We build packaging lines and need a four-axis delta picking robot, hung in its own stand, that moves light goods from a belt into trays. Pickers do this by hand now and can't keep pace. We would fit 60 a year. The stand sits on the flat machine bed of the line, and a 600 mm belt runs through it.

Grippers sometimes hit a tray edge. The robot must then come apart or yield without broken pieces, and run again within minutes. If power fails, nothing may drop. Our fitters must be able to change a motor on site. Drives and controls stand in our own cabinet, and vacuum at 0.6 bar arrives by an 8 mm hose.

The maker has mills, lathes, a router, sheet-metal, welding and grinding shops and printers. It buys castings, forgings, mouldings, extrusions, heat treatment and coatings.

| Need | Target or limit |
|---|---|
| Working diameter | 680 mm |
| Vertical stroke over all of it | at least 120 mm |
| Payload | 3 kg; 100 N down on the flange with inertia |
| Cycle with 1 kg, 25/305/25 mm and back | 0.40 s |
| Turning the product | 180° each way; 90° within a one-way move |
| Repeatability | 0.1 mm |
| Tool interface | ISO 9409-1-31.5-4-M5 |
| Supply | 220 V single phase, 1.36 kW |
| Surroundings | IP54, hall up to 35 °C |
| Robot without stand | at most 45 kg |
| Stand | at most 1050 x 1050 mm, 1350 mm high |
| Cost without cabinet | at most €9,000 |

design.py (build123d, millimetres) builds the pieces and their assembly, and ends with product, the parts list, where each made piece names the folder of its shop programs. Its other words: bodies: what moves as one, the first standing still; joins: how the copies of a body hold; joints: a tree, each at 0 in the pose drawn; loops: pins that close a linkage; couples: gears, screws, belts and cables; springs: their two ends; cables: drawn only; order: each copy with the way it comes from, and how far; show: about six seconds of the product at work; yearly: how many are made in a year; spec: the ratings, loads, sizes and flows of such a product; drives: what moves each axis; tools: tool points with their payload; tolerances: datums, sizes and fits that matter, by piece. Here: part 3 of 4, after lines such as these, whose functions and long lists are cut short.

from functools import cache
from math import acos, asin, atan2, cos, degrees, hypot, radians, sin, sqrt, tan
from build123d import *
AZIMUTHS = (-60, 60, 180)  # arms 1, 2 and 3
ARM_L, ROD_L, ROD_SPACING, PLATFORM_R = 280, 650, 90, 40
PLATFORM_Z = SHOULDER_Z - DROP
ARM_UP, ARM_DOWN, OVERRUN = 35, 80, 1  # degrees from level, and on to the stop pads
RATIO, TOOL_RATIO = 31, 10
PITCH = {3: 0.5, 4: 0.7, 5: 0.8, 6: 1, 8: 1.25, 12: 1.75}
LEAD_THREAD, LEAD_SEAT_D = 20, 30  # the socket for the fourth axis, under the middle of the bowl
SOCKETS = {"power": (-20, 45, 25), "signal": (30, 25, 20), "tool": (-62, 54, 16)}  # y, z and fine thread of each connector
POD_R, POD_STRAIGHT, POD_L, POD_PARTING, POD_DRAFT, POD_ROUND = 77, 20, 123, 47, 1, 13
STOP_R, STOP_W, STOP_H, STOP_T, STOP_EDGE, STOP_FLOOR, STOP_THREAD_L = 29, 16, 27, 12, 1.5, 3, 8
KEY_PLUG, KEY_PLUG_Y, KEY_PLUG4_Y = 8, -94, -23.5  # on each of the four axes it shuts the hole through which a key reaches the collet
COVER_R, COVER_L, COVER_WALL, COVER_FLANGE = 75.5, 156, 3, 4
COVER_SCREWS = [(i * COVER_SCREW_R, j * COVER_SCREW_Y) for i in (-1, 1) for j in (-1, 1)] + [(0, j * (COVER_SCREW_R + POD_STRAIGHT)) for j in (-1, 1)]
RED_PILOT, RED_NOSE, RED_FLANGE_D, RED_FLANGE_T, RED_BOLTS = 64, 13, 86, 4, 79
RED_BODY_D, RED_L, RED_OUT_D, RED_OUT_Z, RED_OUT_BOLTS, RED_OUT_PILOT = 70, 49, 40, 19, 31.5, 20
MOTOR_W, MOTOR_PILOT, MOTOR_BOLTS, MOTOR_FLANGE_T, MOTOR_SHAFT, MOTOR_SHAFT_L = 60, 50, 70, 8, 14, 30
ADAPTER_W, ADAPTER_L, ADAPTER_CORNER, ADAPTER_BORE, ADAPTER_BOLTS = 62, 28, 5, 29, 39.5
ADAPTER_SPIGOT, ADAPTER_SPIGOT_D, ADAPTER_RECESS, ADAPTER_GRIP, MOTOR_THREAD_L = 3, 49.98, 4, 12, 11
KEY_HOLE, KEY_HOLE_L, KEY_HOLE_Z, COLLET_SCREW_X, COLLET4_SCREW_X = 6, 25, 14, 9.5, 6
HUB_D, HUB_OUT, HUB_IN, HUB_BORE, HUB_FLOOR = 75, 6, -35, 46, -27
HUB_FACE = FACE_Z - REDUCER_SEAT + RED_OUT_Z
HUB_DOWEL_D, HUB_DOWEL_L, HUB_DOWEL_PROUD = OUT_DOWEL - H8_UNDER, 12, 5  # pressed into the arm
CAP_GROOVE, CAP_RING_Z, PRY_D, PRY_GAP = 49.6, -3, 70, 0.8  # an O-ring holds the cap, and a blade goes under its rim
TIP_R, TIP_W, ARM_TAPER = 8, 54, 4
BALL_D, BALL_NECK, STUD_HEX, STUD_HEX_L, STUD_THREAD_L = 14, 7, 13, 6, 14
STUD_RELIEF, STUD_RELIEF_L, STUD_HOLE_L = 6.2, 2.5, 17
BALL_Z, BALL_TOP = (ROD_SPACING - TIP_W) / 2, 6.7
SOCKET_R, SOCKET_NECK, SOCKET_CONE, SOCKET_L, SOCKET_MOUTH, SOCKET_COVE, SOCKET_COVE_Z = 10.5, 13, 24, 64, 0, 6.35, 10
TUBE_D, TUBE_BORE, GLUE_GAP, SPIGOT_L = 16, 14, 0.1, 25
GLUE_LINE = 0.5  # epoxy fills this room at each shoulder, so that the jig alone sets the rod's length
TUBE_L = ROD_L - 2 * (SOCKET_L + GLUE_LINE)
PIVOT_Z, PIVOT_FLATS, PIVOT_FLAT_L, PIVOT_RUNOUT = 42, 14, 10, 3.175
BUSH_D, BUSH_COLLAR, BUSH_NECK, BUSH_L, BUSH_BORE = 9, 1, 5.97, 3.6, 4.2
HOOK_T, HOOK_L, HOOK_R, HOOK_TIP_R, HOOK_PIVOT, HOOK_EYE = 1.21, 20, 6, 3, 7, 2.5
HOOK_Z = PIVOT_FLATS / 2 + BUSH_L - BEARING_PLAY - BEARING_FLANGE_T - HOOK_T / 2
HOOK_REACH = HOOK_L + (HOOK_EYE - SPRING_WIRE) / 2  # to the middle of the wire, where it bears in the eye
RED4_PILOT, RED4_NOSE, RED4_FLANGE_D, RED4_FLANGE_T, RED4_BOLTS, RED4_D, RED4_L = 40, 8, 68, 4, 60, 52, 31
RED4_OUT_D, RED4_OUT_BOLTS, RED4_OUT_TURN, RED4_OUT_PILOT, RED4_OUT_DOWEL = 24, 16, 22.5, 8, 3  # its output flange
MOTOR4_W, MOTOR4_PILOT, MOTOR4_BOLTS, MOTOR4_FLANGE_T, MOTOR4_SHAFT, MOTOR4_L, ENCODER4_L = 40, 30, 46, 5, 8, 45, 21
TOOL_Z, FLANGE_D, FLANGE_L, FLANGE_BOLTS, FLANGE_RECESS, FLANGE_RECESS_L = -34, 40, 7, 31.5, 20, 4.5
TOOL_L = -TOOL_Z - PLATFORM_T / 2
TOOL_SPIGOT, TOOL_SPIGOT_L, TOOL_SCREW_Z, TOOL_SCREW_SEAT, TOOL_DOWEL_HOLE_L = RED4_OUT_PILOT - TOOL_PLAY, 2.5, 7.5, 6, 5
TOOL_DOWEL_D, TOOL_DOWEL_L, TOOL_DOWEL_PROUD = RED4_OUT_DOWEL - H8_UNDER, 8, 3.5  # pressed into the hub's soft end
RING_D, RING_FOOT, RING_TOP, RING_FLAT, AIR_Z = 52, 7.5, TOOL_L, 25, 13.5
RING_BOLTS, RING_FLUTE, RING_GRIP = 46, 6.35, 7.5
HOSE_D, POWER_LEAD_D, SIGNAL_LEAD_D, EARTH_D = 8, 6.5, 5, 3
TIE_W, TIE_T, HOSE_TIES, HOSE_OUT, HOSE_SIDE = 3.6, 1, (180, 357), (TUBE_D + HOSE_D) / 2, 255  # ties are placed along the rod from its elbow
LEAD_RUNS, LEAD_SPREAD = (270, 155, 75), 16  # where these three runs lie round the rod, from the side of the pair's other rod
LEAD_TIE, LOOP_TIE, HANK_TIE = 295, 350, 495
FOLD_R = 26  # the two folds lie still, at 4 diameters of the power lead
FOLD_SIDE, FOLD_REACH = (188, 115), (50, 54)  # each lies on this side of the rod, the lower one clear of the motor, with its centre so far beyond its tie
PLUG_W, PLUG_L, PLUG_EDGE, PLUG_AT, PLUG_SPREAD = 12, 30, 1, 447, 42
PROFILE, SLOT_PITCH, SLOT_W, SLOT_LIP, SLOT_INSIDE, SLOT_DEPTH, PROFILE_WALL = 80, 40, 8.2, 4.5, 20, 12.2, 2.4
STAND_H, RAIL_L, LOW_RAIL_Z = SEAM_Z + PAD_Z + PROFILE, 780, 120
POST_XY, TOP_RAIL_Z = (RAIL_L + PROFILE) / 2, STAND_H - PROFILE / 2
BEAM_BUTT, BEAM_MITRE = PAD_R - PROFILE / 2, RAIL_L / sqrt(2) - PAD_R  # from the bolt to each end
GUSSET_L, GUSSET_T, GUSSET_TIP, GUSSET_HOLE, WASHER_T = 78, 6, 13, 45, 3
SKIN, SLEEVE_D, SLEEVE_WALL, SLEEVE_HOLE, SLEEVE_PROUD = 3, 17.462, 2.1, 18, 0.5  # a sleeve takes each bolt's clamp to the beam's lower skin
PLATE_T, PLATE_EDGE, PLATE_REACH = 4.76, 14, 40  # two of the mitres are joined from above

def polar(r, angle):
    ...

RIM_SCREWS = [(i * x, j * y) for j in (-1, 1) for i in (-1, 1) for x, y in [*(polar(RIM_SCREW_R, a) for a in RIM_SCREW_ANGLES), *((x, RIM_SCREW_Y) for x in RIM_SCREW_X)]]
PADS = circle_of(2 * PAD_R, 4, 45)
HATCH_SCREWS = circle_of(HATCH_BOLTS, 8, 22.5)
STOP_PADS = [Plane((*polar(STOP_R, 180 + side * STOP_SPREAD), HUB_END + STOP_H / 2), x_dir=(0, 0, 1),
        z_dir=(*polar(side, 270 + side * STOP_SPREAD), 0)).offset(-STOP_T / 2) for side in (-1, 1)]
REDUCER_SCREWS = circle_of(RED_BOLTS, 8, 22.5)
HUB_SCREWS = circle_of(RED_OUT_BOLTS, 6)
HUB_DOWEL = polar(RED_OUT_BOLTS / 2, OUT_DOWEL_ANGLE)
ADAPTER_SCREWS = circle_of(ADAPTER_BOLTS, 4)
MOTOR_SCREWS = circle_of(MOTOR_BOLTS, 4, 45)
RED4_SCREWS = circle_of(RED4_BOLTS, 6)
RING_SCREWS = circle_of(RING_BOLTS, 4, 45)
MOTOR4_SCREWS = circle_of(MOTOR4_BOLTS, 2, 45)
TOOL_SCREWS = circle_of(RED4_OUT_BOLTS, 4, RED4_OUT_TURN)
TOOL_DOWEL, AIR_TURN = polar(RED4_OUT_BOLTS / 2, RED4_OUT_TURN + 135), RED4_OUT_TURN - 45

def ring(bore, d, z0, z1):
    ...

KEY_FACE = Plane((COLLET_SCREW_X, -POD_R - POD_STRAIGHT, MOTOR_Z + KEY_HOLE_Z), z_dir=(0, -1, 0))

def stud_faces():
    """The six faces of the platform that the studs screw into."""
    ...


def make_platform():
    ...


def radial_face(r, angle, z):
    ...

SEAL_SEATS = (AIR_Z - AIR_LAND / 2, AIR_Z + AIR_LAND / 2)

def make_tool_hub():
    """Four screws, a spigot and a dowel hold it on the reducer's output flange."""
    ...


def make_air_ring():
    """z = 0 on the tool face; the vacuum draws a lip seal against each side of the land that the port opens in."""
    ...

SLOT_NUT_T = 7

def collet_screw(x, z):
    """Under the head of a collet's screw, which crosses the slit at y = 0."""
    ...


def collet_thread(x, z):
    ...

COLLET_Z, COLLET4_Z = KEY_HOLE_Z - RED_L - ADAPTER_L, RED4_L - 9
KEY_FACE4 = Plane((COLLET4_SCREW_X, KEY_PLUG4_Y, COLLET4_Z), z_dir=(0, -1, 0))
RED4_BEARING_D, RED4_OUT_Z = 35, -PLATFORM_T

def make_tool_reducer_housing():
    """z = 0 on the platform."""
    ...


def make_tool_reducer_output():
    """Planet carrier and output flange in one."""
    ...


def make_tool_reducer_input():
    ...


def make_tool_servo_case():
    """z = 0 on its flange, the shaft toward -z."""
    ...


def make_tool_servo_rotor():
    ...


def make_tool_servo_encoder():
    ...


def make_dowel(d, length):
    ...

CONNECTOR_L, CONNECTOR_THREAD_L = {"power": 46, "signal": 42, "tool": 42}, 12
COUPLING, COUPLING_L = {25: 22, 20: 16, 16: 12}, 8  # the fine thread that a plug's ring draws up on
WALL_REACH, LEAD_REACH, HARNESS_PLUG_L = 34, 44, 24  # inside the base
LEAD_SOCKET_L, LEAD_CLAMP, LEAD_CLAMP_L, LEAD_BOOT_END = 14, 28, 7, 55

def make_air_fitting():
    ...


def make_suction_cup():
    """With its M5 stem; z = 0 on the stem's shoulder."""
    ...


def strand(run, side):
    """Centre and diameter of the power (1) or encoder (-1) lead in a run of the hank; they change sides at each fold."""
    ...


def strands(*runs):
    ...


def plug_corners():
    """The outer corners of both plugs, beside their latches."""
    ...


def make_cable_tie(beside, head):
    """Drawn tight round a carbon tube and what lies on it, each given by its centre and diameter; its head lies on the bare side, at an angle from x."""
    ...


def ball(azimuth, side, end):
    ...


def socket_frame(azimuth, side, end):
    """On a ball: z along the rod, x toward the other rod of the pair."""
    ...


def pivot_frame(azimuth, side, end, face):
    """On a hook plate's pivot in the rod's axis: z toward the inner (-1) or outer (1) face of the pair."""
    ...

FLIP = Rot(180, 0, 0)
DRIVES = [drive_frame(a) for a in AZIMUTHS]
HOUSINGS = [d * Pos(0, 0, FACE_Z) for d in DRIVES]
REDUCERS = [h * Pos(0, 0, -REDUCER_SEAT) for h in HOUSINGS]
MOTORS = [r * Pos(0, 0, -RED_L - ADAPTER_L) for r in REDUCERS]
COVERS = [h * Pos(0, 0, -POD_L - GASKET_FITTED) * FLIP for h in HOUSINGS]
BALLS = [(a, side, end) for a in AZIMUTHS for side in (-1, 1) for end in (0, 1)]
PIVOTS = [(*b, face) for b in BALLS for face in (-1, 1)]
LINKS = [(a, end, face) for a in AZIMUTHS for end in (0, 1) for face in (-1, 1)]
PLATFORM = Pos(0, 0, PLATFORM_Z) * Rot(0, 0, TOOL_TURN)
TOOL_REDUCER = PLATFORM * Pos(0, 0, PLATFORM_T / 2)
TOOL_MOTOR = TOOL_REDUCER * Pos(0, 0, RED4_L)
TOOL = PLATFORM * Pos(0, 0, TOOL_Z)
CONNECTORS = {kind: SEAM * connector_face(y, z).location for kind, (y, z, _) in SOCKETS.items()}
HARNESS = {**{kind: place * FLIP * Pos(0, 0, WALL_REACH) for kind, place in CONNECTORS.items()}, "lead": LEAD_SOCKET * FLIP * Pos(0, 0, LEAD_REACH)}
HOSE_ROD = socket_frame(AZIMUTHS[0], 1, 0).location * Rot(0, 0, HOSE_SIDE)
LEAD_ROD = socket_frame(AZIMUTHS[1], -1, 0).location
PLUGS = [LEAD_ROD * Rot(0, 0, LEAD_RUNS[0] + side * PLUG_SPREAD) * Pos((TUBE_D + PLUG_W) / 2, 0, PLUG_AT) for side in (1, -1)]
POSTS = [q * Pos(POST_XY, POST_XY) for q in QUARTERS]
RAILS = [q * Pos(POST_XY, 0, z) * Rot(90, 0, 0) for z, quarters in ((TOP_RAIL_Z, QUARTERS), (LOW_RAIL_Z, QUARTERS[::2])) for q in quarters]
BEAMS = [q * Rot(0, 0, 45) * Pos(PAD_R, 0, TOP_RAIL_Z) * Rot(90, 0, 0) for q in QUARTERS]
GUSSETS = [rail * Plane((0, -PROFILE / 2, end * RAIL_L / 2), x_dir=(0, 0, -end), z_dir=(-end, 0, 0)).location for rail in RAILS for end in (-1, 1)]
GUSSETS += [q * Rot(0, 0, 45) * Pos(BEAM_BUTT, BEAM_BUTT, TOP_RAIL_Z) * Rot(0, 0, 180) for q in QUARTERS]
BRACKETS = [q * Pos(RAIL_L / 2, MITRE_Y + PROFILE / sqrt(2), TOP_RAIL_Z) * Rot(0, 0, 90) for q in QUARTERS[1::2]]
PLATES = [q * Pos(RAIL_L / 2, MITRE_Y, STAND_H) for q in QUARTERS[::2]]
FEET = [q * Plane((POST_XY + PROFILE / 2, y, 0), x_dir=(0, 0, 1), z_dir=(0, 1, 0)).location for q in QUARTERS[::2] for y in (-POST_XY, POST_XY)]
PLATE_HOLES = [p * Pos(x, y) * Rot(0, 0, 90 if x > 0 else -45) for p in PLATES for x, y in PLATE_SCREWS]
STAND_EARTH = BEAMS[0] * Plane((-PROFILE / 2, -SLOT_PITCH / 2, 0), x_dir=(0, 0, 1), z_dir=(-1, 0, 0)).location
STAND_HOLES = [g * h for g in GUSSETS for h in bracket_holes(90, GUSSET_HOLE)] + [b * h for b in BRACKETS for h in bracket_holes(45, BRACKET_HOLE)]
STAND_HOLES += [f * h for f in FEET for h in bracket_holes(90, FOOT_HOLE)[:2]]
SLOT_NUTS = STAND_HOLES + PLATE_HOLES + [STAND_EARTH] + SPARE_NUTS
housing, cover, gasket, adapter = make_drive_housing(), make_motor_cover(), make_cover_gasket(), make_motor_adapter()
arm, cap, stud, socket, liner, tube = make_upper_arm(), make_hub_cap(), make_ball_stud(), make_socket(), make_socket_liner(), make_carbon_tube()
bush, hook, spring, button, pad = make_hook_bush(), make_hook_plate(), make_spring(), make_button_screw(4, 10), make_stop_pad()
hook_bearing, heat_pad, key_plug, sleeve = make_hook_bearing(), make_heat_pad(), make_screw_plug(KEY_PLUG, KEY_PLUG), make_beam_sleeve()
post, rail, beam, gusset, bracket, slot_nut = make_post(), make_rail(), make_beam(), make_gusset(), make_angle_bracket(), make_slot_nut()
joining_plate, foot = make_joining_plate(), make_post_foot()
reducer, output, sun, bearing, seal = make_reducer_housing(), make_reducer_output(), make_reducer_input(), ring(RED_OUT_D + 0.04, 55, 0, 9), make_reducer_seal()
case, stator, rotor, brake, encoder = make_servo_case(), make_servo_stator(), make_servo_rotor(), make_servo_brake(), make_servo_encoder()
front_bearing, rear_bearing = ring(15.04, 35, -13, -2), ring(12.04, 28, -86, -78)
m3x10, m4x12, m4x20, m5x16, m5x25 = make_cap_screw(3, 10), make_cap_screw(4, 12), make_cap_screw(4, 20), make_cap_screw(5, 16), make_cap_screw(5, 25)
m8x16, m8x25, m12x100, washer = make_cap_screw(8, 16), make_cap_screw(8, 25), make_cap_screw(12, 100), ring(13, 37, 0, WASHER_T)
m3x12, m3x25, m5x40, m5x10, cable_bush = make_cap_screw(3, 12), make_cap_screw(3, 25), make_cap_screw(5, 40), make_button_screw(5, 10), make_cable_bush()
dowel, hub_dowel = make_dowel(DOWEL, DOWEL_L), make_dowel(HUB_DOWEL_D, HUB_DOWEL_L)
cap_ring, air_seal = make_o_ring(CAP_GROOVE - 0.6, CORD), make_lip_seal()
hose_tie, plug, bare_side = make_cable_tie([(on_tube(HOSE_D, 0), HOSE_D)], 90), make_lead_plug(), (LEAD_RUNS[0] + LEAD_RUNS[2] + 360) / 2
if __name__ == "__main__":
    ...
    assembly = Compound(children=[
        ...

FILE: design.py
        *[h * KEY_FACE.offset(-KEY_PLUG_Y - POD_R - POD_STRAIGHT).location * key_plug for h in HOUSINGS],  # Key plug
        *[h * Pos(0, 0, -POD_L) * FLIP * gasket for h in HOUSINGS],  # Cover gasket
        *[c * cover for c in COVERS],  # Motor cover
        *[c * Pos(*p, COVER_FLANGE) * m4x12 for c in COVERS for p in COVER_SCREWS],  # Cover screw
        *[r * reducer for r in REDUCERS],  # Reducer housing
        *[r * output for r in REDUCERS],  # Reducer output
        *[r * sun for r in REDUCERS],  # Reducer input
        *[r * collet_screw(COLLET_SCREW_X, COLLET_Z) * m3x10 for r in REDUCERS],  # Collet screw
        *[r * Pos(0, 0, z) * bearing for r in REDUCERS for z in (-12, -1)],  # Reducer bearing
        *[r * Pos(0, 0, RED_NOSE - 5) * seal for r in REDUCERS],  # Reducer seal
        *[r * Pos(*p, -RED_FLANGE_T) * FLIP * m4x12 for r in REDUCERS for p in REDUCER_SCREWS],  # Reducer screw
        *[m * adapter for m in MOTORS],  # Motor adapter
        *[m * Pos(*p, ADAPTER_L + ADAPTER_SPIGOT - ADAPTER_GRIP) * FLIP * m4x20 for m in MOTORS for p in ADAPTER_SCREWS],  # Adapter screw
        *[m * case for m in MOTORS],  # Servo case
        *[m * stator for m in MOTORS],  # Servo stator
        *[m * rotor for m in MOTORS],  # Servo rotor
        *[m * front_bearing for m in MOTORS],  # Servo front bearing
        *[m * rear_bearing for m in MOTORS],  # Servo rear bearing
        *[m * brake for m in MOTORS],  # Servo brake
        *[m * encoder for m in MOTORS],  # Servo encoder
        *[m * Pos(*p, -MOTOR_FLANGE_T) * FLIP * m5x16 for m in MOTORS for p in MOTOR_SCREWS],  # Motor screw
        *[d * arm for d in DRIVES],  # Upper arm

        *[d * Pos(*p, HUB_FLOOR) * m5x40 for d in DRIVES for p in HUB_SCREWS],  # Hub screw
        *[d * Pos(*HUB_DOWEL, HUB_FACE - HUB_DOWEL_PROUD) * hub_dowel for d in DRIVES],  # Hub dowel
        *[d * face.location * pad for d in DRIVES for face in STOP_PADS],  # Stop pad
        *[d * face.offset(STOP_FLOOR).location * m3x10 for d in DRIVES for face in STOP_PADS],  # Stop pad screw
        *[d * Pos(0, 0, HUB_OUT) * cap for d in DRIVES],  # Hub cap
        *[d * Pos(0, 0, HUB_OUT + CAP_RING_Z) * cap_ring for d in DRIVES],  # Cap ring
        *[socket_frame(*b).location * Rot(0, -90, 0) * Pos(0, 0, -BALL_Z) * stud for b in BALLS],  # Ball stud
        *[socket_frame(*b).location * socket for b in BALLS],  # Socket
        *[socket_frame(*b).location * Rot(0, 90, 0) * liner for b in BALLS],  # Socket liner
        *[socket_frame(*b).location * Pos(0, 0, SOCKET_L + GLUE_LINE) * tube for b in BALLS[::2]],  # Carbon tube
        *[pivot_frame(*p).location * Pos(0, 0, PIVOT_FLATS / 2) * bush for p in PIVOTS],  # Hook bush
        *[pivot_frame(*p).location * Pos(0, 0, HOOK_Z - HOOK_T / 2) * hook for p in PIVOTS],  # Hook plate
        *[pivot_frame(*p).location * Pos(0, 0, HOOK_Z + HOOK_T / 2) * hook_bearing for p in PIVOTS],  # Hook bearing
        *[pivot_frame(*p).location * Pos(0, 0, PIVOT_FLATS / 2 + BUSH_L) * button for p in PIVOTS],  # Hook screw
        *[pivot_frame(a, -1, end, face).location * Pos(HOOK_REACH, 0, HOOK_Z) * Rot(0, 90, 0) * spring for a, end, face in LINKS],  # Spring
        Pos(0, 0, PLATFORM_Z) * Rot(0, 0, AZIMUTHS[0]) * make_platform(),  # Platform-1
        TOOL_REDUCER * make_tool_reducer_housing(),  # Tool reducer housing-1
        TOOL_REDUCER * make_tool_reducer_output(),  # Tool reducer output-1
        TOOL_REDUCER * ring(RED4_OUT_D + 0.04, RED4_BEARING_D, 1 - RED4_NOSE, 0),  # Tool reducer bearing-1
        TOOL_REDUCER * make_tool_reducer_input(),  # Tool reducer input-1
        TOOL_REDUCER * collet_screw(COLLET4_SCREW_X, COLLET4_Z) * m3x10,  # Collet screw-4
        TOOL_REDUCER * KEY_FACE4.location * key_plug,  # Key plug-4
        *[TOOL_REDUCER * Pos(*p, RED4_FLANGE_T) * m3x10 for p in RED4_SCREWS],  # Tool reducer screw
        TOOL_MOTOR * make_tool_servo_case(),  # Tool servo case-1
        TOOL_MOTOR * make_tool_servo_rotor(),  # Tool servo rotor-1
        TOOL_MOTOR * make_tool_servo_encoder(),  # Tool servo encoder-1
        *[TOOL_MOTOR * Pos(*p, MOTOR4_FLANGE_T) * m4x12 for p in MOTOR4_SCREWS],  # Tool motor screw
        TOOL * make_tool_hub(),  # Tool hub-1
        *[TOOL * Pos(*p, TOOL_SCREW_Z) * FLIP * m3x25 for p in TOOL_SCREWS],  # Tool hub screw
        TOOL * Pos(*TOOL_DOWEL, TOOL_L + TOOL_DOWEL_PROUD - TOOL_DOWEL_L) * make_dowel(TOOL_DOWEL_D, TOOL_DOWEL_L),  # Tool dowel-1
        TOOL * make_air_ring(),  # Air ring-1
        *[TOOL * Pos(0, 0, z) * turn * air_seal for z, turn in zip(SEAL_SEATS, (FLIP, Location()))],  # Air seal
        *[TOOL * Pos(*p, RING_TOP - RING_GRIP) * FLIP * m3x12 for p in RING_SCREWS],  # Air ring screw
        TOOL * radial_face(RING_FLAT, 0, AIR_Z).location * make_air_fitting(),  # Air fitting-1
        TOOL * Pos(0, 0, FLANGE_RECESS_L) * FLIP * make_suction_cup(),  # Suction cup-1
        *[HOSE_ROD * Pos(0, 0, z) * hose_tie for z in HOSE_TIES],  # Hose tie
        LEAD_ROD * Pos(0, 0, LEAD_TIE) * make_cable_tie(strands(0), bare_side),  # Lead tie-1
        LEAD_ROD * Pos(0, 0, LOOP_TIE) * make_cable_tie(strands(0, 1, 2), bare_side),  # Loop tie-1
        LEAD_ROD * Pos(0, 0, HANK_TIE) * make_cable_tie(strands(0, 1), bare_side),  # Hank tie-1
        PLUGS[0] * plug,  # Lead plug-1
        PLUGS[1] * plug,  # Encoder plug-1
        LEAD_ROD * Pos(0, 0, PLUG_AT - PLUG_L / 2 + TIE_W) * make_cable_tie([*plug_corners(), strand(1, 1)], LEAD_RUNS[2] - 20),  # Plug tie-1
        *[p * post for p in POSTS],  # Post
        *[r * rail for r in RAILS],  # Rail
        *[b * beam for b in BEAMS],  # Beam
        *[g * gusset for g in GUSSETS],  # Gusset
        *[b * bracket for b in BRACKETS],  # Angle bracket
        *[p * joining_plate for p in PLATES],  # Joining plate
        *[f * foot for f in FEET],  # Post foot
        *[h * slot_nut for h in SLOT_NUTS],  # Slot nut
        *[h * Pos(0, 0, GUSSET_T) * m8x16 for h in STAND_HOLES],  # Stand screw
        *[h * Pos(0, 0, PLATE_T) * m8x16 for h in PLATE_HOLES],  # Plate screw
        *[Pos(*p, STAND_H - PROFILE + SKIN) * sleeve for p in PADS],  # Beam sleeve
        *[Pos(*p, STAND_H + SLEEVE_PROUD) * washer for p in PADS],  # Mounting washer
        *[Pos(*p, STAND_H + SLEEVE_PROUD + WASHER_T) * m12x100 for p in PADS],  # Mounting bolt
    ])


# ================================================================ product
def copies(name, *numbers):
    return [f"{name}-{n}" for n in numbers]


def every(name, count):
    return copies(name, *range(1, count + 1))


def share(name, k, count=1):
    """The copies of a piece that belong to the k-th of several like units."""
    return copies(name, *range(k * count + 1, (k + 1) * count + 1))


def xyz(v):
    return [round(c, 4) for c in v]


def point(place, *p):
    return xyz((place * Pos(*p)).position)


def way(place, *v):
    return xyz((place * Pos(*v)).position - place.position)


def made(folder, material, finish, **more):
    return {"folder": folder, "material": material, "finish": finish, **more}


def part_of(unit, material, finish, grams, threads=()):
    return {"bought": unit, "material": material, "finish": finish, "grams": grams, **({"threads": list(threads)} if threads else {})}


def thread(d, start, end, male=False, pitch=None):
    return {"male": male, "d": d, "pitch": pitch or PITCH[d], "from": xyz(start), "to": xyz(end)}


def connector_threads(d, reach):
    return [thread(d, (0, 0, 0), (0, 0, -CONNECTOR_THREAD_L), True, 1.5), thread(COUPLING[d], (0, 0, COUPLING_L - reach), (0, 0, -reach), True, 1)]


def ring_thread(d):
    return [thread(COUPLING[d], (0, 0, -COUPLING_L), (0, 0, 0), pitch=1)]


def screw(size, finish="blackened steel"):
    return {"bought": size, "finish": finish}


WHITE, BRIGHT, STEEL = "#eef0ec paint", "aluminium", "stainless steel"
SERVO = "AC servo motor 400 W 220 V, 60 frame, 1.27 N m, 3000 rpm, with 24 V holding brake 1.3 N m and 17-bit absolute encoder"
# The reducer bears 90 N m in acceleration and 150 in an emergency stop. The controller plans no move over 80; the motor's 111 is for braking.
REDUCER = f"planetary reducer size 64, {RATIO}:1, flange output, 50 N m, 3 arcmin"
TOOL_SERVO = "AC servo motor 100 W 220 V, 40 frame, 0.32 N m, 3000 rpm, with 17-bit absolute encoder"
TOOL_GEAR = f"planetary reducer size 52, {TOOL_RATIO}:1, flange output in a cross roller bearing, 6 N m, 400 N axial, 15 N m tilting"
LEAD_PLUG = "keyed hybrid servo plug with saddle clamp and bend boot, 250 V 7 A"
# The castings are heat treated to T6. Of the bought drives, teeth, planets, balls and the motors' plugs aren't drawn
PIECES = {
    "Base top": made("base_top", "aluminium A356", WHITE),
    "Base bowl": made("base_bowl", "aluminium A356", WHITE),
    "Hatch lid": made("hatch_lid", "aluminium 5052-H32", WHITE),
    "Drive housing": made("drive_housing", "aluminium A356", WHITE),
    "Motor cover": made("motor_cover", "ABS", "#eef0ec plastic"),
    "Cover gasket": made("cover_gasket", "foam", "white foam"),  # closed-cell silicone foam
    "Motor adapter": made("motor_adapter", "aluminium 6061-T6", BRIGHT),
    "Upper arm": made("upper_arm", "aluminium A356", WHITE),
    "Hub cap": made("hub_cap", "aluminium 6061-T6", WHITE),
    "Ball stud": made("ball_stud", "stainless steel 420", STEEL, threads=[thread(8, (0, 0, -STUD_RELIEF_L), (0, 0, -STUD_THREAD_L), True)]),
    "Socket": made("socket", "aluminium 6061-T6", BRIGHT),
    "Socket liner": made("socket_liner", "acetal (POM)", "white plastic"),
    "Hook bush": made("hook_bush", "stainless steel 303", STEEL),
    "Hook plate": made("hook_plate", "stainless steel 304", STEEL),
    "Spring": made("spring", "spring steel", "zinc steel"),
    "Platform": made("platform", "aluminium 6061-T6", BRIGHT, threads=[thread(8, f.origin, f.origin - f.z_dir * STUD_HOLE_L) for f in stud_faces()]),
    "Tool hub": made("tool_hub", "stainless steel 420", STEEL),
    "Air ring": made("air_ring", "aluminium 6061-T6", BRIGHT),
    "Post": made("post", "aluminium 6063-T6", BRIGHT),
    "Rail": made("rail", "aluminium 6063-T6", BRIGHT),
    "Beam": made("beam", "aluminium 6063-T6", BRIGHT),
    "Beam sleeve": made("beam_sleeve", "stainless steel 304", STEEL),
    "Joining plate": made("joining_plate", "aluminium 5052-H32", BRIGHT),
    "Post foot": made("post_foot", "aluminium 6063-T6", BRIGHT),
    "Carbon tube": part_of(f"roll-wrapped carbon fibre tube 16 x 14, cut to {TUBE_L:g}", "carbon fibre", "black plastic", 38),
    "Reducer housing": part_of(REDUCER, "steel", "steel", 720, [thread(4, (*p, ADAPTER_SPIGOT - RED_L), (*p, ADAPTER_SPIGOT - RED_L + 10)) for p in ADAPTER_SCREWS]),
    "Reducer output": part_of(REDUCER, "steel", "steel", 480, [thread(5, (*p, RED_OUT_Z), (*p, RED_OUT_Z - 9)) for p in HUB_SCREWS]),
    "Reducer input": part_of(REDUCER, "steel", "blackened steel", 100, [collet_thread(COLLET_SCREW_X, COLLET_Z)]),
    "Reducer bearing": part_of(REDUCER, "steel", "steel", 55),
    "Reducer seal": part_of(REDUCER, "rubber NBR", "black rubber", 8),
    "Servo case": part_of(SERVO, "aluminium", "black paint", 330),
    "Servo stator": part_of(SERVO, "steel", "copper", 600),
    "Servo rotor": part_of(SERVO, "steel", "steel", 350),
    "Servo front bearing": part_of(SERVO, "steel", "steel", 45),
    "Servo rear bearing": part_of(SERVO, "steel", "steel", 22),
    "Servo brake": part_of(SERVO, "steel", "dark grey paint", 420),
    "Servo encoder": part_of(SERVO, "PBT-GF30", "black plastic", 80),
    "Tool reducer housing": part_of(TOOL_GEAR, "aluminium", BRIGHT, 210,
            [*(thread(4, (*p, RED4_L), (*p, RED4_L - 9)) for p in MOTOR4_SCREWS), thread(KEY_PLUG, KEY_FACE4.origin, KEY_FACE4.offset(-KEY_PLUG).origin)]),
    "Tool reducer output": part_of(TOOL_GEAR, "steel", "steel", 105, [thread(3, (*p, RED4_OUT_Z), (*p, RED4_OUT_Z + 7)) for p in TOOL_SCREWS]),
    "Tool reducer bearing": part_of(TOOL_GEAR, "steel", "steel", 28),
    "Tool reducer input": part_of(TOOL_GEAR, "steel", "steel", 25, [collet_thread(COLLET4_SCREW_X, COLLET4_Z)]),
    "Tool servo case": part_of(TOOL_SERVO, "aluminium", BRIGHT, 290),
    "Tool servo rotor": part_of(TOOL_SERVO, "steel", "steel", 100),
    "Tool servo encoder": part_of(TOOL_SERVO, "PBT-GF30", "black plastic", 40),
    "Stop pad": part_of("polyurethane block buffer 27 x 16 x 12, 95 Shore A, counterbored for M3", "TPU", "black rubber", 6),
    "Heat pad": part_of("thermal gap pad 14 x 50 x 2, 6 W/m K, self-adhesive", "silicone", "grey rubber", 4),
    "Hook bearing": part_of("self-lubricating flanged plain bearing 6 x 7 x 2.4", "PA6-GF30", "dark grey plastic", 0.1),
    "Key plug": screw("ISO4026 M8x8", "zinc steel"),  # set on thread sealant
    "Base gasket": part_of("O-ring cord 2, NBR 70, spliced to a ring", "rubber NBR", "black rubber", 6),
    "Hatch seal": {"bought": "ORING 247x2", "material": "rubber NBR"},
    "Cap ring": {"bought": "ORING 49x1.5", "material": "rubber NBR"},
    "Air seal": part_of("rotary lip seal 25 x 32 x 4, packed with vacuum grease", "rubber FKM", "black rubber", 2),
    "Cable bush": part_of("slit cable bush for a 32 hole, 20 bore, 32 long", "rubber EPDM", "black rubber", 18),
    "Power connector": part_of("keyed circular power feed-through M25, 19 pins, 250 V 10 A, with plug", "brass", "nickel", 140, connector_threads(25, WALL_REACH)),
    "Signal connector": part_of("keyed circular signal feed-through M20, 26 pins, 60 V 2 A, with plug", "aluminium", "#4f6b58 paint", 60,
            connector_threads(20, WALL_REACH)),
    "Tool connector": part_of("keyed M12 power feed-through M16, 3 pins and earth, 250 V 12 A, with plug", "PA6 V0", "black plastic", 35,
            connector_threads(16, WALL_REACH)),
    "Lead socket": part_of("keyed hybrid servo feed-through M20, 3 pins, leading earth and 6 signal pins, 250 V 7 A", "brass", "nickel", 55,
            [*connector_threads(LEAD_THREAD, LEAD_REACH), thread(COUPLING[LEAD_THREAD], (0, 0, LEAD_SOCKET_L - COUPLING_L), (0, 0, LEAD_SOCKET_L), True, 1)]),
    "Lead connector": part_of(LEAD_PLUG, "brass", "nickel", 30, ring_thread(LEAD_THREAD)),
    "Lead boot": part_of(LEAD_PLUG, "rubber CR", "black rubber", 3),
    "Power harness plug": part_of("keyed circular power plug, 19 pins, 250 V 10 A", "PA6 V0", "black plastic", 25, ring_thread(25)),
    "Signal harness plug": part_of("keyed circular signal plug, 26 pins, 60 V 2 A", "PA6 V0", "black plastic", 15, ring_thread(20)),
    "Tool harness plug": part_of("keyed M12 power plug, 3 pins and earth, 250 V 12 A", "PA6 V0", "black plastic", 10, ring_thread(16)),
    "Lead harness plug": part_of("keyed hybrid servo plug, 250 V 7 A", "PA6 V0", "black plastic", 15, ring_thread(LEAD_THREAD)),
    "Earth lug": part_of("ring cable lug M6, 2.5 mm2", "copper", "tin", 2),
    "Stand earth lug": part_of("ring cable lug M8, 2.5 mm2", "copper", "tin", 3),
    "Air fitting": part_of("push-in air fitting M5 for 8 mm hose", "brass", "nickel", 9, [thread(5, (0, 0, 0), (0, 0, -4), True)]),
    # The cup lifts 19 N at 0.6 bar of vacuum, enough for 70 g at full speed; loads to 3 kg take a gripper on the flange, its screws 7 deep at most.
    "Suction cup": part_of("bellows suction cup 20 mm with M5 stem", "silicone", "#d8dcd8 plastic", 6, [thread(5, (0, 0, 0), (0, 0, -4.5), True)]),
    "Hose tie": part_of("cable tie 3.6 x 150", "PA6", "white plastic", 0.5),
    "Lead tie": part_of("cable tie 3.6 x 150", "PA6", "white plastic", 0.5),
    "Loop tie": part_of("cable tie 3.6 x 150", "PA6", "white plastic", 0.5),
    "Hank tie": part_of("cable tie 3.6 x 150", "PA6", "white plastic", 0.5),
    "Plug tie": part_of("cable tie 3.6 x 150", "PA6", "white plastic", 0.5),
    # The two plugs on the rod have unlike pins, so that the motor's lead can't be mated to the encoder.
    "Lead plug": part_of("keyed in-line plug and socket for the motor lead, 3 pins and earth, 250 V 5 A", "PA6 V0", "white plastic", 6),
    "Encoder plug": part_of("keyed in-line plug and socket for the encoder lead, 9 pins, 60 V 2 A", "PA6 V0", "white plastic", 6),
    "Gusset": part_of("die-cast corner bracket 80 x 80 for slot 8", "aluminium", BRIGHT, 245),
    "Angle bracket": part_of("45 degree profile bracket 80 wide for slot 8", "aluminium", BRIGHT, 160),
    "Slot nut": part_of("slot nut M8 for slot 8, with spring ball and ridges that pierce the anodising", "steel", "zinc steel", 16,
            [thread(8, (0, 0, -2), (0, 0, -SLOT_LIP - SLOT_NUT_T))]),
    # Screws and ball studs go in with medium thread lock; cover screws have a nylon patch, and the earth screws are dry.
    # Hub screws (class 12.9) are tightened to 8 N m, tool hub screws to 1.8, ball studs to 7, mounting bolts to 30. Necks and reducer flanges are set on flange sealant.
    "Rim screw": screw("ISO4762 M5x25", STEEL),
    "Hatch screw": screw("ISO7380 M5x10", STEEL),
    "Housing screw": screw("ISO4762 M8x25"),
    "Earth screw": screw("ISO4762 M6x10", "zinc steel"),
    "Earth lock washer": part_of("toothed lock washer DIN 6798 A M6", "spring steel", "zinc steel", 0.4),
    "Stand earth screw": screw("ISO4762 M8x12", "zinc steel"),
    "Stand earth washer": part_of("toothed lock washer DIN 6798 A M8", "spring steel", "zinc steel", 0.8),
    "Cover screw": screw("ISO4762 M4x12"),
    "Reducer screw": screw("ISO4762 M4x12"),
    "Adapter screw": screw("ISO4762 M4x20"),
    "Motor screw": screw("ISO4762 M5x16"),
    "Hub screw": screw("ISO4762 M5x40"),
    "Stop pad screw": screw("ISO4762 M3x10"),
    "Hook screw": screw("ISO7380 M4x10"),
    "Collet screw": screw("ISO4762 M3x10"),
    "Tool reducer screw": screw("ISO4762 M3x10"),
    "Tool motor screw": screw("ISO4762 M4x12"),
    "Air ring screw": screw("ISO4762 M3x12", STEEL),
    "Tool hub screw": screw("ISO4762 M3x25"),
    "Stand screw": screw("ISO4762 M8x16", "zinc steel"),
    "Plate screw": screw("ISO4762 M8x16", "zinc steel"),
    "Mounting bolt": screw("ISO4762 M12x100", "zinc steel"),
    "Mounting washer": part_of("large washer ISO 7093 M12, 13 x 37 x 3", "steel", "zinc steel", 22),
    "Rim dowel": screw("ISO2338 6x20", "steel"),
    "Housing dowel": screw("ISO2338 6x20", "steel"),
    "Tool dowel": screw("ISO2338 3x8", "steel"),  # class h8: tight in the tool hub, a slip fit in the reducer's H7 hole
    "Hub dowel": screw("ISO2338 5x12", "steel"),  # class h8: tight in the arm, a slip fit in the reducer's H7 hole
}
PIECES["Upper arm"]["threads"] = [thread(8, (ARM_L, 0, side * TIP_W / 2), (ARM_L, 0, side * (TIP_W / 2 - STUD_HOLE_L))) for side in (-1, 1)]

BODIES, JOINTS, LOOPS, COUPLES, AXES, SPRINGS, JOINS = {"base": ["Base top-1"]}, [], [], [], [], [], []
ROD_NAMES = [f"rod {k + 1}{side}" for k in range(3) for side in "ab"]
SERVO_TORQUE, TOOL_TORQUE, EFFICIENCY, PEAK, RPM = 1.27, 0.32, 0.94, 3, 3000

# The robot works within 680 across from 30 to 170 under its place as drawn, and within 600 up to 30 over it: the springs pass the fourth motor by 1.5 or more.
# In this stand it has all of that; at 170 the hose passes 25 over the low rails.
# Rails and posts are keep-out zones, and grow by the gripper's size. The guard round the stand belongs to the cell.
for k, (azimuth, drive) in enumerate(zip(AZIMUTHS, DRIVES)):
    n, one = k + 1, lambda *names: [f"{name}-{k + 1}" for name in names]
    shoulder = {"type": "hinge", "on": "base", "at": point(drive), "axis": way(drive, 0, 0, -1)}
    BODIES[f"arm {n}"] = one("Upper arm", "Reducer output", "Hub cap", "Cap ring", "Hub dowel") + share("Hub screw", k, 6)
    BODIES[f"arm {n}"] += copies("Ball stud", 4 * k + 1, 4 * k + 3) + share("Stop pad", k, 2) + share("Stop pad screw", k, 2)
    BODIES[f"rotor {n}"] = one("Servo rotor", "Reducer input", "Collet screw")
    JOINTS += [{"name": f"shoulder {n}", "moves": f"arm {n}", "range": [-ARM_UP, ARM_DOWN], **shoulder}, {"name": f"motor {n}", "moves": f"rotor {n}", **shoulder}]
    COUPLES.append({"follows": f"motor {n}", "drive": f"shoulder {n}", "ratio": RATIO, "between": one("Reducer input", "Reducer output"), "unit": True})
    rated = round(SERVO_TORQUE * RATIO * EFFICIENCY)
    AXES.append({"joint": f"shoulder {n}", "by": one("Servo stator", "Servo rotor"), "rated": rated, "peak": PEAK * rated, "speed": round(6 * RPM / RATIO),
            "brake": True})
    JOINS += [[*one("Servo rotor", "Reducer input"), "clamp"], [*one("Hub dowel", "Upper arm"), "press"],
            [*one("Cap ring", "Hub cap"), "press"], [*one("Cap ring", "Upper arm"), "press"], [f"Cable bush-{n}", "Base bowl-1", "press"]]
    JOINS += [[pin, f"Drive housing-{n}", "press"] for pin in share("Housing dowel", k, 2)]
    JOINS += [[pad_, f"Drive housing-{n}", "glue"] for pad_ in share("Heat pad", k, 2)]
JOINS += [[pin, "Base bowl-1", "press"] for pin in every("Rim dowel", 2)] + [["Tool servo rotor-1", "Tool reducer input-1", "clamp"]]
JOINS += [[seal_, "Air ring-1", "press"] for seal_ in every("Air seal", 2)] + [["Tool dowel-1", "Tool hub-1", "press"]]
JOINS += [[f"Hook bearing-{n}", f"Hook plate-{n}", "press"] for n in range(1, len(PIVOTS) + 1)]

# The twelve ball joints are alike: passive, open, held shut by the springs, and leaning 32 degrees at most. Five of them close loops.
for r, (rod, (azimuth, side, _)) in enumerate(zip(ROD_NAMES, BALLS[::2])):
    BODIES[rod] = share("Carbon tube", r) + share("Socket", r, 2) + share("Socket liner", r, 2) + share("Hook bush", r, 4) + share("Hook screw", r, 4)
    along = xyz(socket_frame(azimuth, side, 0).x_dir)
    JOINTS.append({"name": f"elbow {rod[4:]}", "type": "ball", "on": f"arm {r // 2 + 1}", "moves": rod, "at": xyz(ball(azimuth, side, 0)), "axis": along})
    if r == 0:
        JOINTS.append({"name": "wrist", "type": "ball", "on": rod, "moves": "platform", "at": xyz(ball(azimuth, side, 1)), "axis": along})
    else:
        LOOPS.append({"type": "ball", "between": [rod, "platform"], "at": xyz(ball(azimuth, side, 1)), "axis": along})
    for socket_, liner_ in zip(share("Socket", r, 2), share("Socket liner", r, 2)):
        JOINS += [[socket_, f"Carbon tube-{r + 1}", "glue"], [liner_, socket_, "snap"]]

TIES = {"rod 1b": every("Hose tie", len(HOSE_TIES)), "rod 2a": ["Lead tie-1", "Loop tie-1", "Hank tie-1", "Plug tie-1"]}
for rod, ties in TIES.items():
    BODIES[rod] += ties
    JOINS += [[tie, f"Carbon tube-{ROD_NAMES.index(rod) + 1}", "tie"] for tie in ties]
ROD_PLUGS = ["Lead plug-1", "Encoder plug-1"]
BODIES["rod 2a"] += ROD_PLUGS
JOINS += [["Plug tie-1", plug_, "tie"] for plug_ in ROD_PLUGS]

# A spring pulls its two rods together with 50 N. Its pivots lie on the rods' axes, so its length never changes,
for n, (azimuth, end, face) in enumerate(LINKS, 1):
    link, rods = f"spring link {n}", ROD_NAMES[2 * AZIMUTHS.index(azimuth):][:2]
    pivots = [pivot_frame(azimuth, side, end, face).location for side in (-1, 1)]
    numbers = [PIVOTS.index((azimuth, side, end, face)) + 1 for side in (-1, 1)]
    BODIES[link] = [*copies("Hook plate", *numbers), *copies("Hook bearing", *numbers), f"Spring-{n}"]
    JOINTS.append({"name": f"hook {n}", "type": "hinge", "on": rods[0], "moves": link, "at": point(pivots[0], 0, 0, HOOK_Z), "axis": way(pivots[0], 0, 0, 1)})
    LOOPS.append({"between": [link, rods[1]], "at": point(pivots[1], 0, 0, HOOK_Z), "axis": way(pivots[1], 0, 0, 1)})
    SPRINGS.append({"copy": f"Spring-{n}", **{key: [link, point(p, HOOK_REACH, 0, HOOK_Z)] for key, p in zip(("from", "to"), pivots)}})

BODIES["platform"] = ["Platform-1", "Tool reducer housing-1", "Tool reducer bearing-1", "Tool servo case-1", "Tool servo encoder-1", *every("Tool reducer screw", 6),
        *every("Tool motor screw", 2), *every("Ball stud", 12)[1::2], "Air ring-1", *every("Air seal", 2), *every("Air ring screw", 4), "Air fitting-1", "Key plug-4"]
BODIES["tool"] = ["Tool hub-1", "Tool reducer output-1", "Suction cup-1", "Tool dowel-1", *every("Tool hub screw", 4)]
BODIES["tool rotor"] = ["Tool servo rotor-1", "Tool reducer input-1", "Collet screw-4"]
upright = {"type": "hinge", "on": "platform", "at": point(PLATFORM), "axis": [0, 0, 1]}
JOINTS += [{"name": "tool turn", "moves": "tool", "range": [-180, 180], **upright}, {"name": "motor 4", "moves": "tool rotor", **upright}]
COUPLES.append({"follows": "motor 4", "drive": "tool turn", "ratio": TOOL_RATIO, "between": ["Tool reducer input-1", "Tool reducer output-1"], "unit": True})
rated = round(TOOL_TORQUE * TOOL_RATIO * EFFICIENCY, 1)
AXES.append({"joint": "tool turn", "by": ["Tool servo case-1", "Tool servo rotor-1"], "rated": rated, "peak": PEAK * rated, "speed": 6 * RPM // TOOL_RATIO})


def put(names, direction, travel):
    return {"put": [names] if isinstance(names, str) else names, "from": xyz(direction), "travel": travel}


def group(name, steps, direction, travel):
    return [{"group": name, "steps": steps}, put("@" + name, direction, travel)]


ABOVE, BELOW = (0, 0, 1), (0, 0, -1)


def pod_steps(k):
    """Reducer, adapter and motor are joined on the bench, then go into the housing from behind."""
    back, one = way(DRIVES[k], 0, 0, -1), lambda *names: [f"{name}-{k + 1}" for name in names]
    drive = [
        {"put": one("Reducer housing", "Reducer output", "Reducer input", "Reducer seal") + share("Reducer bearing", k, 2)},
        put(one("Motor adapter"), back, 40), put(share("Adapter screw", k, 4), back, 45),
        put(one("Servo case", "Servo stator", "Servo rotor", "Servo front bearing", "Servo rear bearing", "Servo brake", "Servo encoder"), back, 45),
        put(share("Motor screw", k, 4), back, 170), put(one("Collet screw"), BELOW, 45),
    ]
    return [
        {"put": one("Drive housing")}, put(share("Housing dowel", k, 2), ABOVE, 25), put(share("Heat pad", k, 2), back, 30),
        *group(f"drive {k + 1}", drive, back, 130), put(share("Reducer screw", k, 8), back, 250), put(one("Key plug"), BELOW, 20),
    ]


def cover_steps(k):
    back = way(DRIVES[k], 0, 0, -1)
    return [put(share("Cover gasket", k), back, 150), put(share("Motor cover", k), back, 150), put(share("Cover screw", k, 6), back, 170)]


def stud_steps(numbers):
    return [put(f"Ball stud-{n}", socket_frame(*BALLS[n - 1]).x_dir * -1, 20) for n in numbers]


def arm_steps(k):
    """The dowel is pressed into the bare arm, which lies on its hub's face, so that the reducer's bearings take no press force."""
    front, back = way(DRIVES[k], 0, 0, 1), way(DRIVES[k], 0, 0, -1)
    bench = [{"put": share("Upper arm", k)}, put(share("Hub dowel", k), back, 25), *stud_steps((4 * k + 1, 4 * k + 3))]
    for n, face in enumerate(STOP_PADS, 2 * k + 1):
        bench += [put(f"{name}-{n}", way(DRIVES[k] * face.location, 0, 0, 1), 45) for name in ("Stop pad", "Stop pad screw")]
    cap = [{"put": share("Hub cap", k)}, put(share("Cap ring", k), back, 6)]
    return [*group(f"upper arm {k + 1}", bench, front, 45), put(share("Hub screw", k, 6), front, 85),
            *group(f"cap {k + 1}", cap, front, 10)]


def rod_steps(r):
    """A rod is bonded with epoxy in a jig that sets its length, and goes sideways onto its two balls."""
    steps = [{"put": share("Carbon tube", r)}]
    for s in (2 * r, 2 * r + 1):
        frame = socket_frame(*BALLS[s])
        steps += [put(share("Socket", s), frame.z_dir * -1, 30), put(share("Socket liner", s), frame.x_dir, 15)]
        for p in (2 * s, 2 * s + 1):
            out = pivot_frame(*PIVOTS[p]).z_dir
            hook_ = [{"put": share("Hook plate", p)}, put(share("Hook bearing", p), out, 5)]
            steps += [put(share("Hook bush", p), out, 15), *group(f"hook {p + 1}", hook_, out, 15), put(share("Hook screw", p), out, 15)]
    return steps


def stand_steps():
    """Slot nuts slide into each profile from its nearer end, before the profile is bolted in."""
    bars = [("Post", POSTS, 0, STAND_H), ("Rail", RAILS, -RAIL_L / 2, RAIL_L / 2), ("Beam", BEAMS, -BEAM_BUTT, BEAM_MITRE + PROFILE / 2)]
    steps = []
    for name, places, start, end in bars:
        for n, place in enumerate(places, 1):
            local = [(place.inverse() * h * Pos(0, 0, -SLOT_LIP)).position for h in SLOT_NUTS]
            nuts = [(min(p.Z - start, end - p.Z), 1 if end - p.Z < p.Z - start else -1, i) for i, p in enumerate(local, 1)
                    if max(abs(p.X), abs(p.Y)) < PROFILE / 2 and start < p.Z < (BEAM_MITRE - p.X if name == "Beam" else end)]
            bench = [{"put": [f"{name}-{n}"]}] + [put(f"Slot nut-{i}", way(place, 0, 0, side), round(far) + 20) for far, side, i in sorted(nuts, reverse=True)]
            side = Vector(*tuple(place.position)[:2]).normalized() if name == "Rail" else ABOVE
            steps += group(f"{name.lower()} {n}", bench, side, STAND_H if name == "Post" else 100)
    for n, place in enumerate(GUSSETS, 1):
        steps.append(put(f"Gusset-{n}", way(place, 0.7071, 0.7071, 0), 30))
    steps.append(put(every("Angle bracket", len(BRACKETS)), ABOVE, 90))
    steps += [put(f"Post foot-{n}", way(place, 0, 1, 0), 30) for n, place in enumerate(FEET, 1)]
    for i in range(0, len(STAND_HOLES), 2):
        hole = STAND_HOLES[i]
        leave = [way(hole, 32, 0, 10), [0, 0, 150]] if abs(hole.position.Z - TOP_RAIL_Z) < PROFILE / 2 else [way(hole, 70, 0, 0), way(hole, 0, 150, 0)]
        steps.append({"put": copies("Stand screw", i + 1, i + 2), "path": [way(hole, 0, 0, 18), *leave]})
    return steps + [put(every("Joining plate", len(PLATES)), ABOVE, 20), put(every("Plate screw", len(PLATE_HOLES)), ABOVE, 25)]


def earth_steps(n):
    return [put(f"{name}-{n}", ABOVE, 70) for name in ("Earth lug", "Earth lock washer", "Earth screw")]

def robot_steps():
    """The ready-made harness is laid in the open bowl before the bushes and covers go on; its plugs are mated through the hatch."""
    steps = [{"put": ["Base bowl-1"]}, put(every("Rim dowel", 2), ABOVE, 25), put("Lead socket-1", BELOW, 55), put("Lead harness plug-1", ABOVE, 60), *earth_steps(1)]
    for k in range(3):
        steps += group(f"pod {k + 1}", pod_steps(k), BELOW, 30) + [put(share("Housing screw", k, 4), ABOVE, 100), put(share("Cable bush", k), ABOVE, 40)]
        steps += cover_steps(k)
    top = [{"put": ["Base top-1"]}] + [put(f"{kind.capitalize()} connector-1", way(place, 0, 0, 1), 45) for kind, place in CONNECTORS.items()]
    steps += [put("Base gasket-1", ABOVE, 20), *group("top", top, ABOVE, 30), put(every("Rim screw", len(RIM_SCREWS)), ABOVE, 110)]
    steps += [{"put": [f"{kind.capitalize()} harness plug-1"], "path": [way(HARNESS[kind], 0, 0, 15), [-120, 0, 20 - z], [0, 0, 120]]} for kind, (_, z, _) in SOCKETS.items()]
    return steps + [put("Hatch seal-1", ABOVE, 20), put("Hatch lid-1", ABOVE, 20), put(every("Hatch screw", len(HATCH_SCREWS)), ABOVE, 20), *earth_steps(2)]


def platform_steps():
    """The dowel is pressed into the bare tool hub, which stands on its flange."""
    hub = [{"put": ["Tool hub-1"]}, put("Tool dowel-1", ABOVE, 10)]
    air = [{"put": ["Air ring-1"]}, put("Air seal-2", ABOVE, 20), put("Air seal-1", BELOW, 8), put("Air fitting-1", way(TOOL, 1, 0, 0), 15)]
    return [
        {"put": ["Platform-1"]}, *stud_steps(range(2, 13, 2)),
        put(["Tool reducer housing-1", "Tool reducer bearing-1", "Tool reducer output-1", "Tool reducer input-1"], ABOVE, 40),
        put(every("Tool reducer screw", 6), ABOVE, 45), put(["Tool servo case-1", "Tool servo rotor-1", "Tool servo encoder-1"], ABOVE, 35),
        put(every("Tool motor screw", 2), ABOVE, 80), put("Collet screw-4", way(TOOL, 0, -1, 0), 40), put("Key plug-4", way(TOOL, 0, -1, 0), 15),
        *group("air ring", air, BELOW, 20), put(every("Air ring screw", 4), BELOW, 30),
        *group("tool hub", hub, BELOW, 30), put(every("Tool hub screw", 4), BELOW, 40), put("Suction cup-1", BELOW, 15),
    ]


def order():
    steps = stand_steps() + [{"group": "robot", "steps": robot_steps()}, {"put": ["@robot"], "path": [[0, 0, -120], [0, -900, 0]]}]
    steps += [put(every("Beam sleeve", 4), ABOVE, 85), put(every("Mounting washer", 4), ABOVE, 10), put(every("Mounting bolt", 4), ABOVE, 110)]
    steps += [{"put": [f"Stand earth {name}-1"], "path": [way(STAND_EARTH, 0, 0, 25), [0, 0, 100]]} for name in ("washer", "lug", "screw")]
    for k in range(3):
        steps += arm_steps(k)
    for r, rod in enumerate(ROD_NAMES):
        frame = socket_frame(*BALLS[2 * r])
        outward = pivot_frame(*BALLS[2 * r], 1).z_dir
        steps += [{"group": rod, "steps": rod_steps(r)}, {"put": ["@" + rod], "path": [xyz(frame.x_dir * -9.5), xyz(outward * 40)]}]
        if r == 0:
            steps += group("platform", platform_steps(), frame.x_dir, 30)
    for n, (azimuth, end, face) in enumerate(LINKS, 1):  # each spring is stretched and hooked into its two eyes
        frame = pivot_frame(azimuth, -1, end, face)
        steps.append({"put": [f"Spring-{n}"], "path": [xyz(frame.z_dir * 10), xyz(socket_frame(azimuth, -1, end).z_dir * 120)]})
    steps.append(put(["Lead connector-1", "Lead boot-1"], BELOW, 20))
    steps += [put(plug_, way(place, 1, 0, 0), 30) for plug_, place in zip(ROD_PLUGS, PLUGS)]
    return steps + [{"put": ties, "in_place": "tied"} for ties in TIES.values()]


def via(body, place, at, heading):
    """A point of a cable and its direction there, both given in a place."""
    return [body, point(place, *at), xyz(Vector(way(place, *heading)).normalized())]


def cable(d, through, finish="black rubber"):
    return {"d": d, "finish": finish, "through": through}


def from_plug(kind, pin):
    """From the back of a harness plug, straight into the base."""
    return [via("base", HARNESS[kind], (*pin, HARNESS_PLUG_L + z), ABOVE) for z in (0, 12)]


def to_plug(kind, pin):
    return [via("base", HARNESS[kind], (*pin, HARNESS_PLUG_L + z), BELOW) for z in (8, 0)]


def on_lug(place, d, heading):
    return via("base", place, (d + 11.5, 0, 2), (heading, 0, 0))


def in_hank(run, side, z):
    return via("rod 2a", LEAD_ROD, (*strand(run, side)[0], z), (0, 0, (-1) ** run))


def fold(run, side, tie):
    """A lead's turn from one run into the next, flat on the rod; the power lead is the outer one below, and the inner one above."""
    along = (-1) ** run
    r = FOLD_R if side > 0 else FOLD_R - along * POWER_LEAD_D
    face = LEAD_ROD * Rot(0, 0, FOLD_SIDE[run]) * Pos((TUBE_D + POWER_LEAD_D) / 2, 0, tie + along * FOLD_REACH[run])
    turn = [via("rod 2a", face, (0, y, along * z), (0, -z, along * y)) for y, z in (polar(r, a) for a in range(0, 181, 30))]
    return [in_hank(run, side, tie), *turn, in_hank(run + 1, side, tie)]
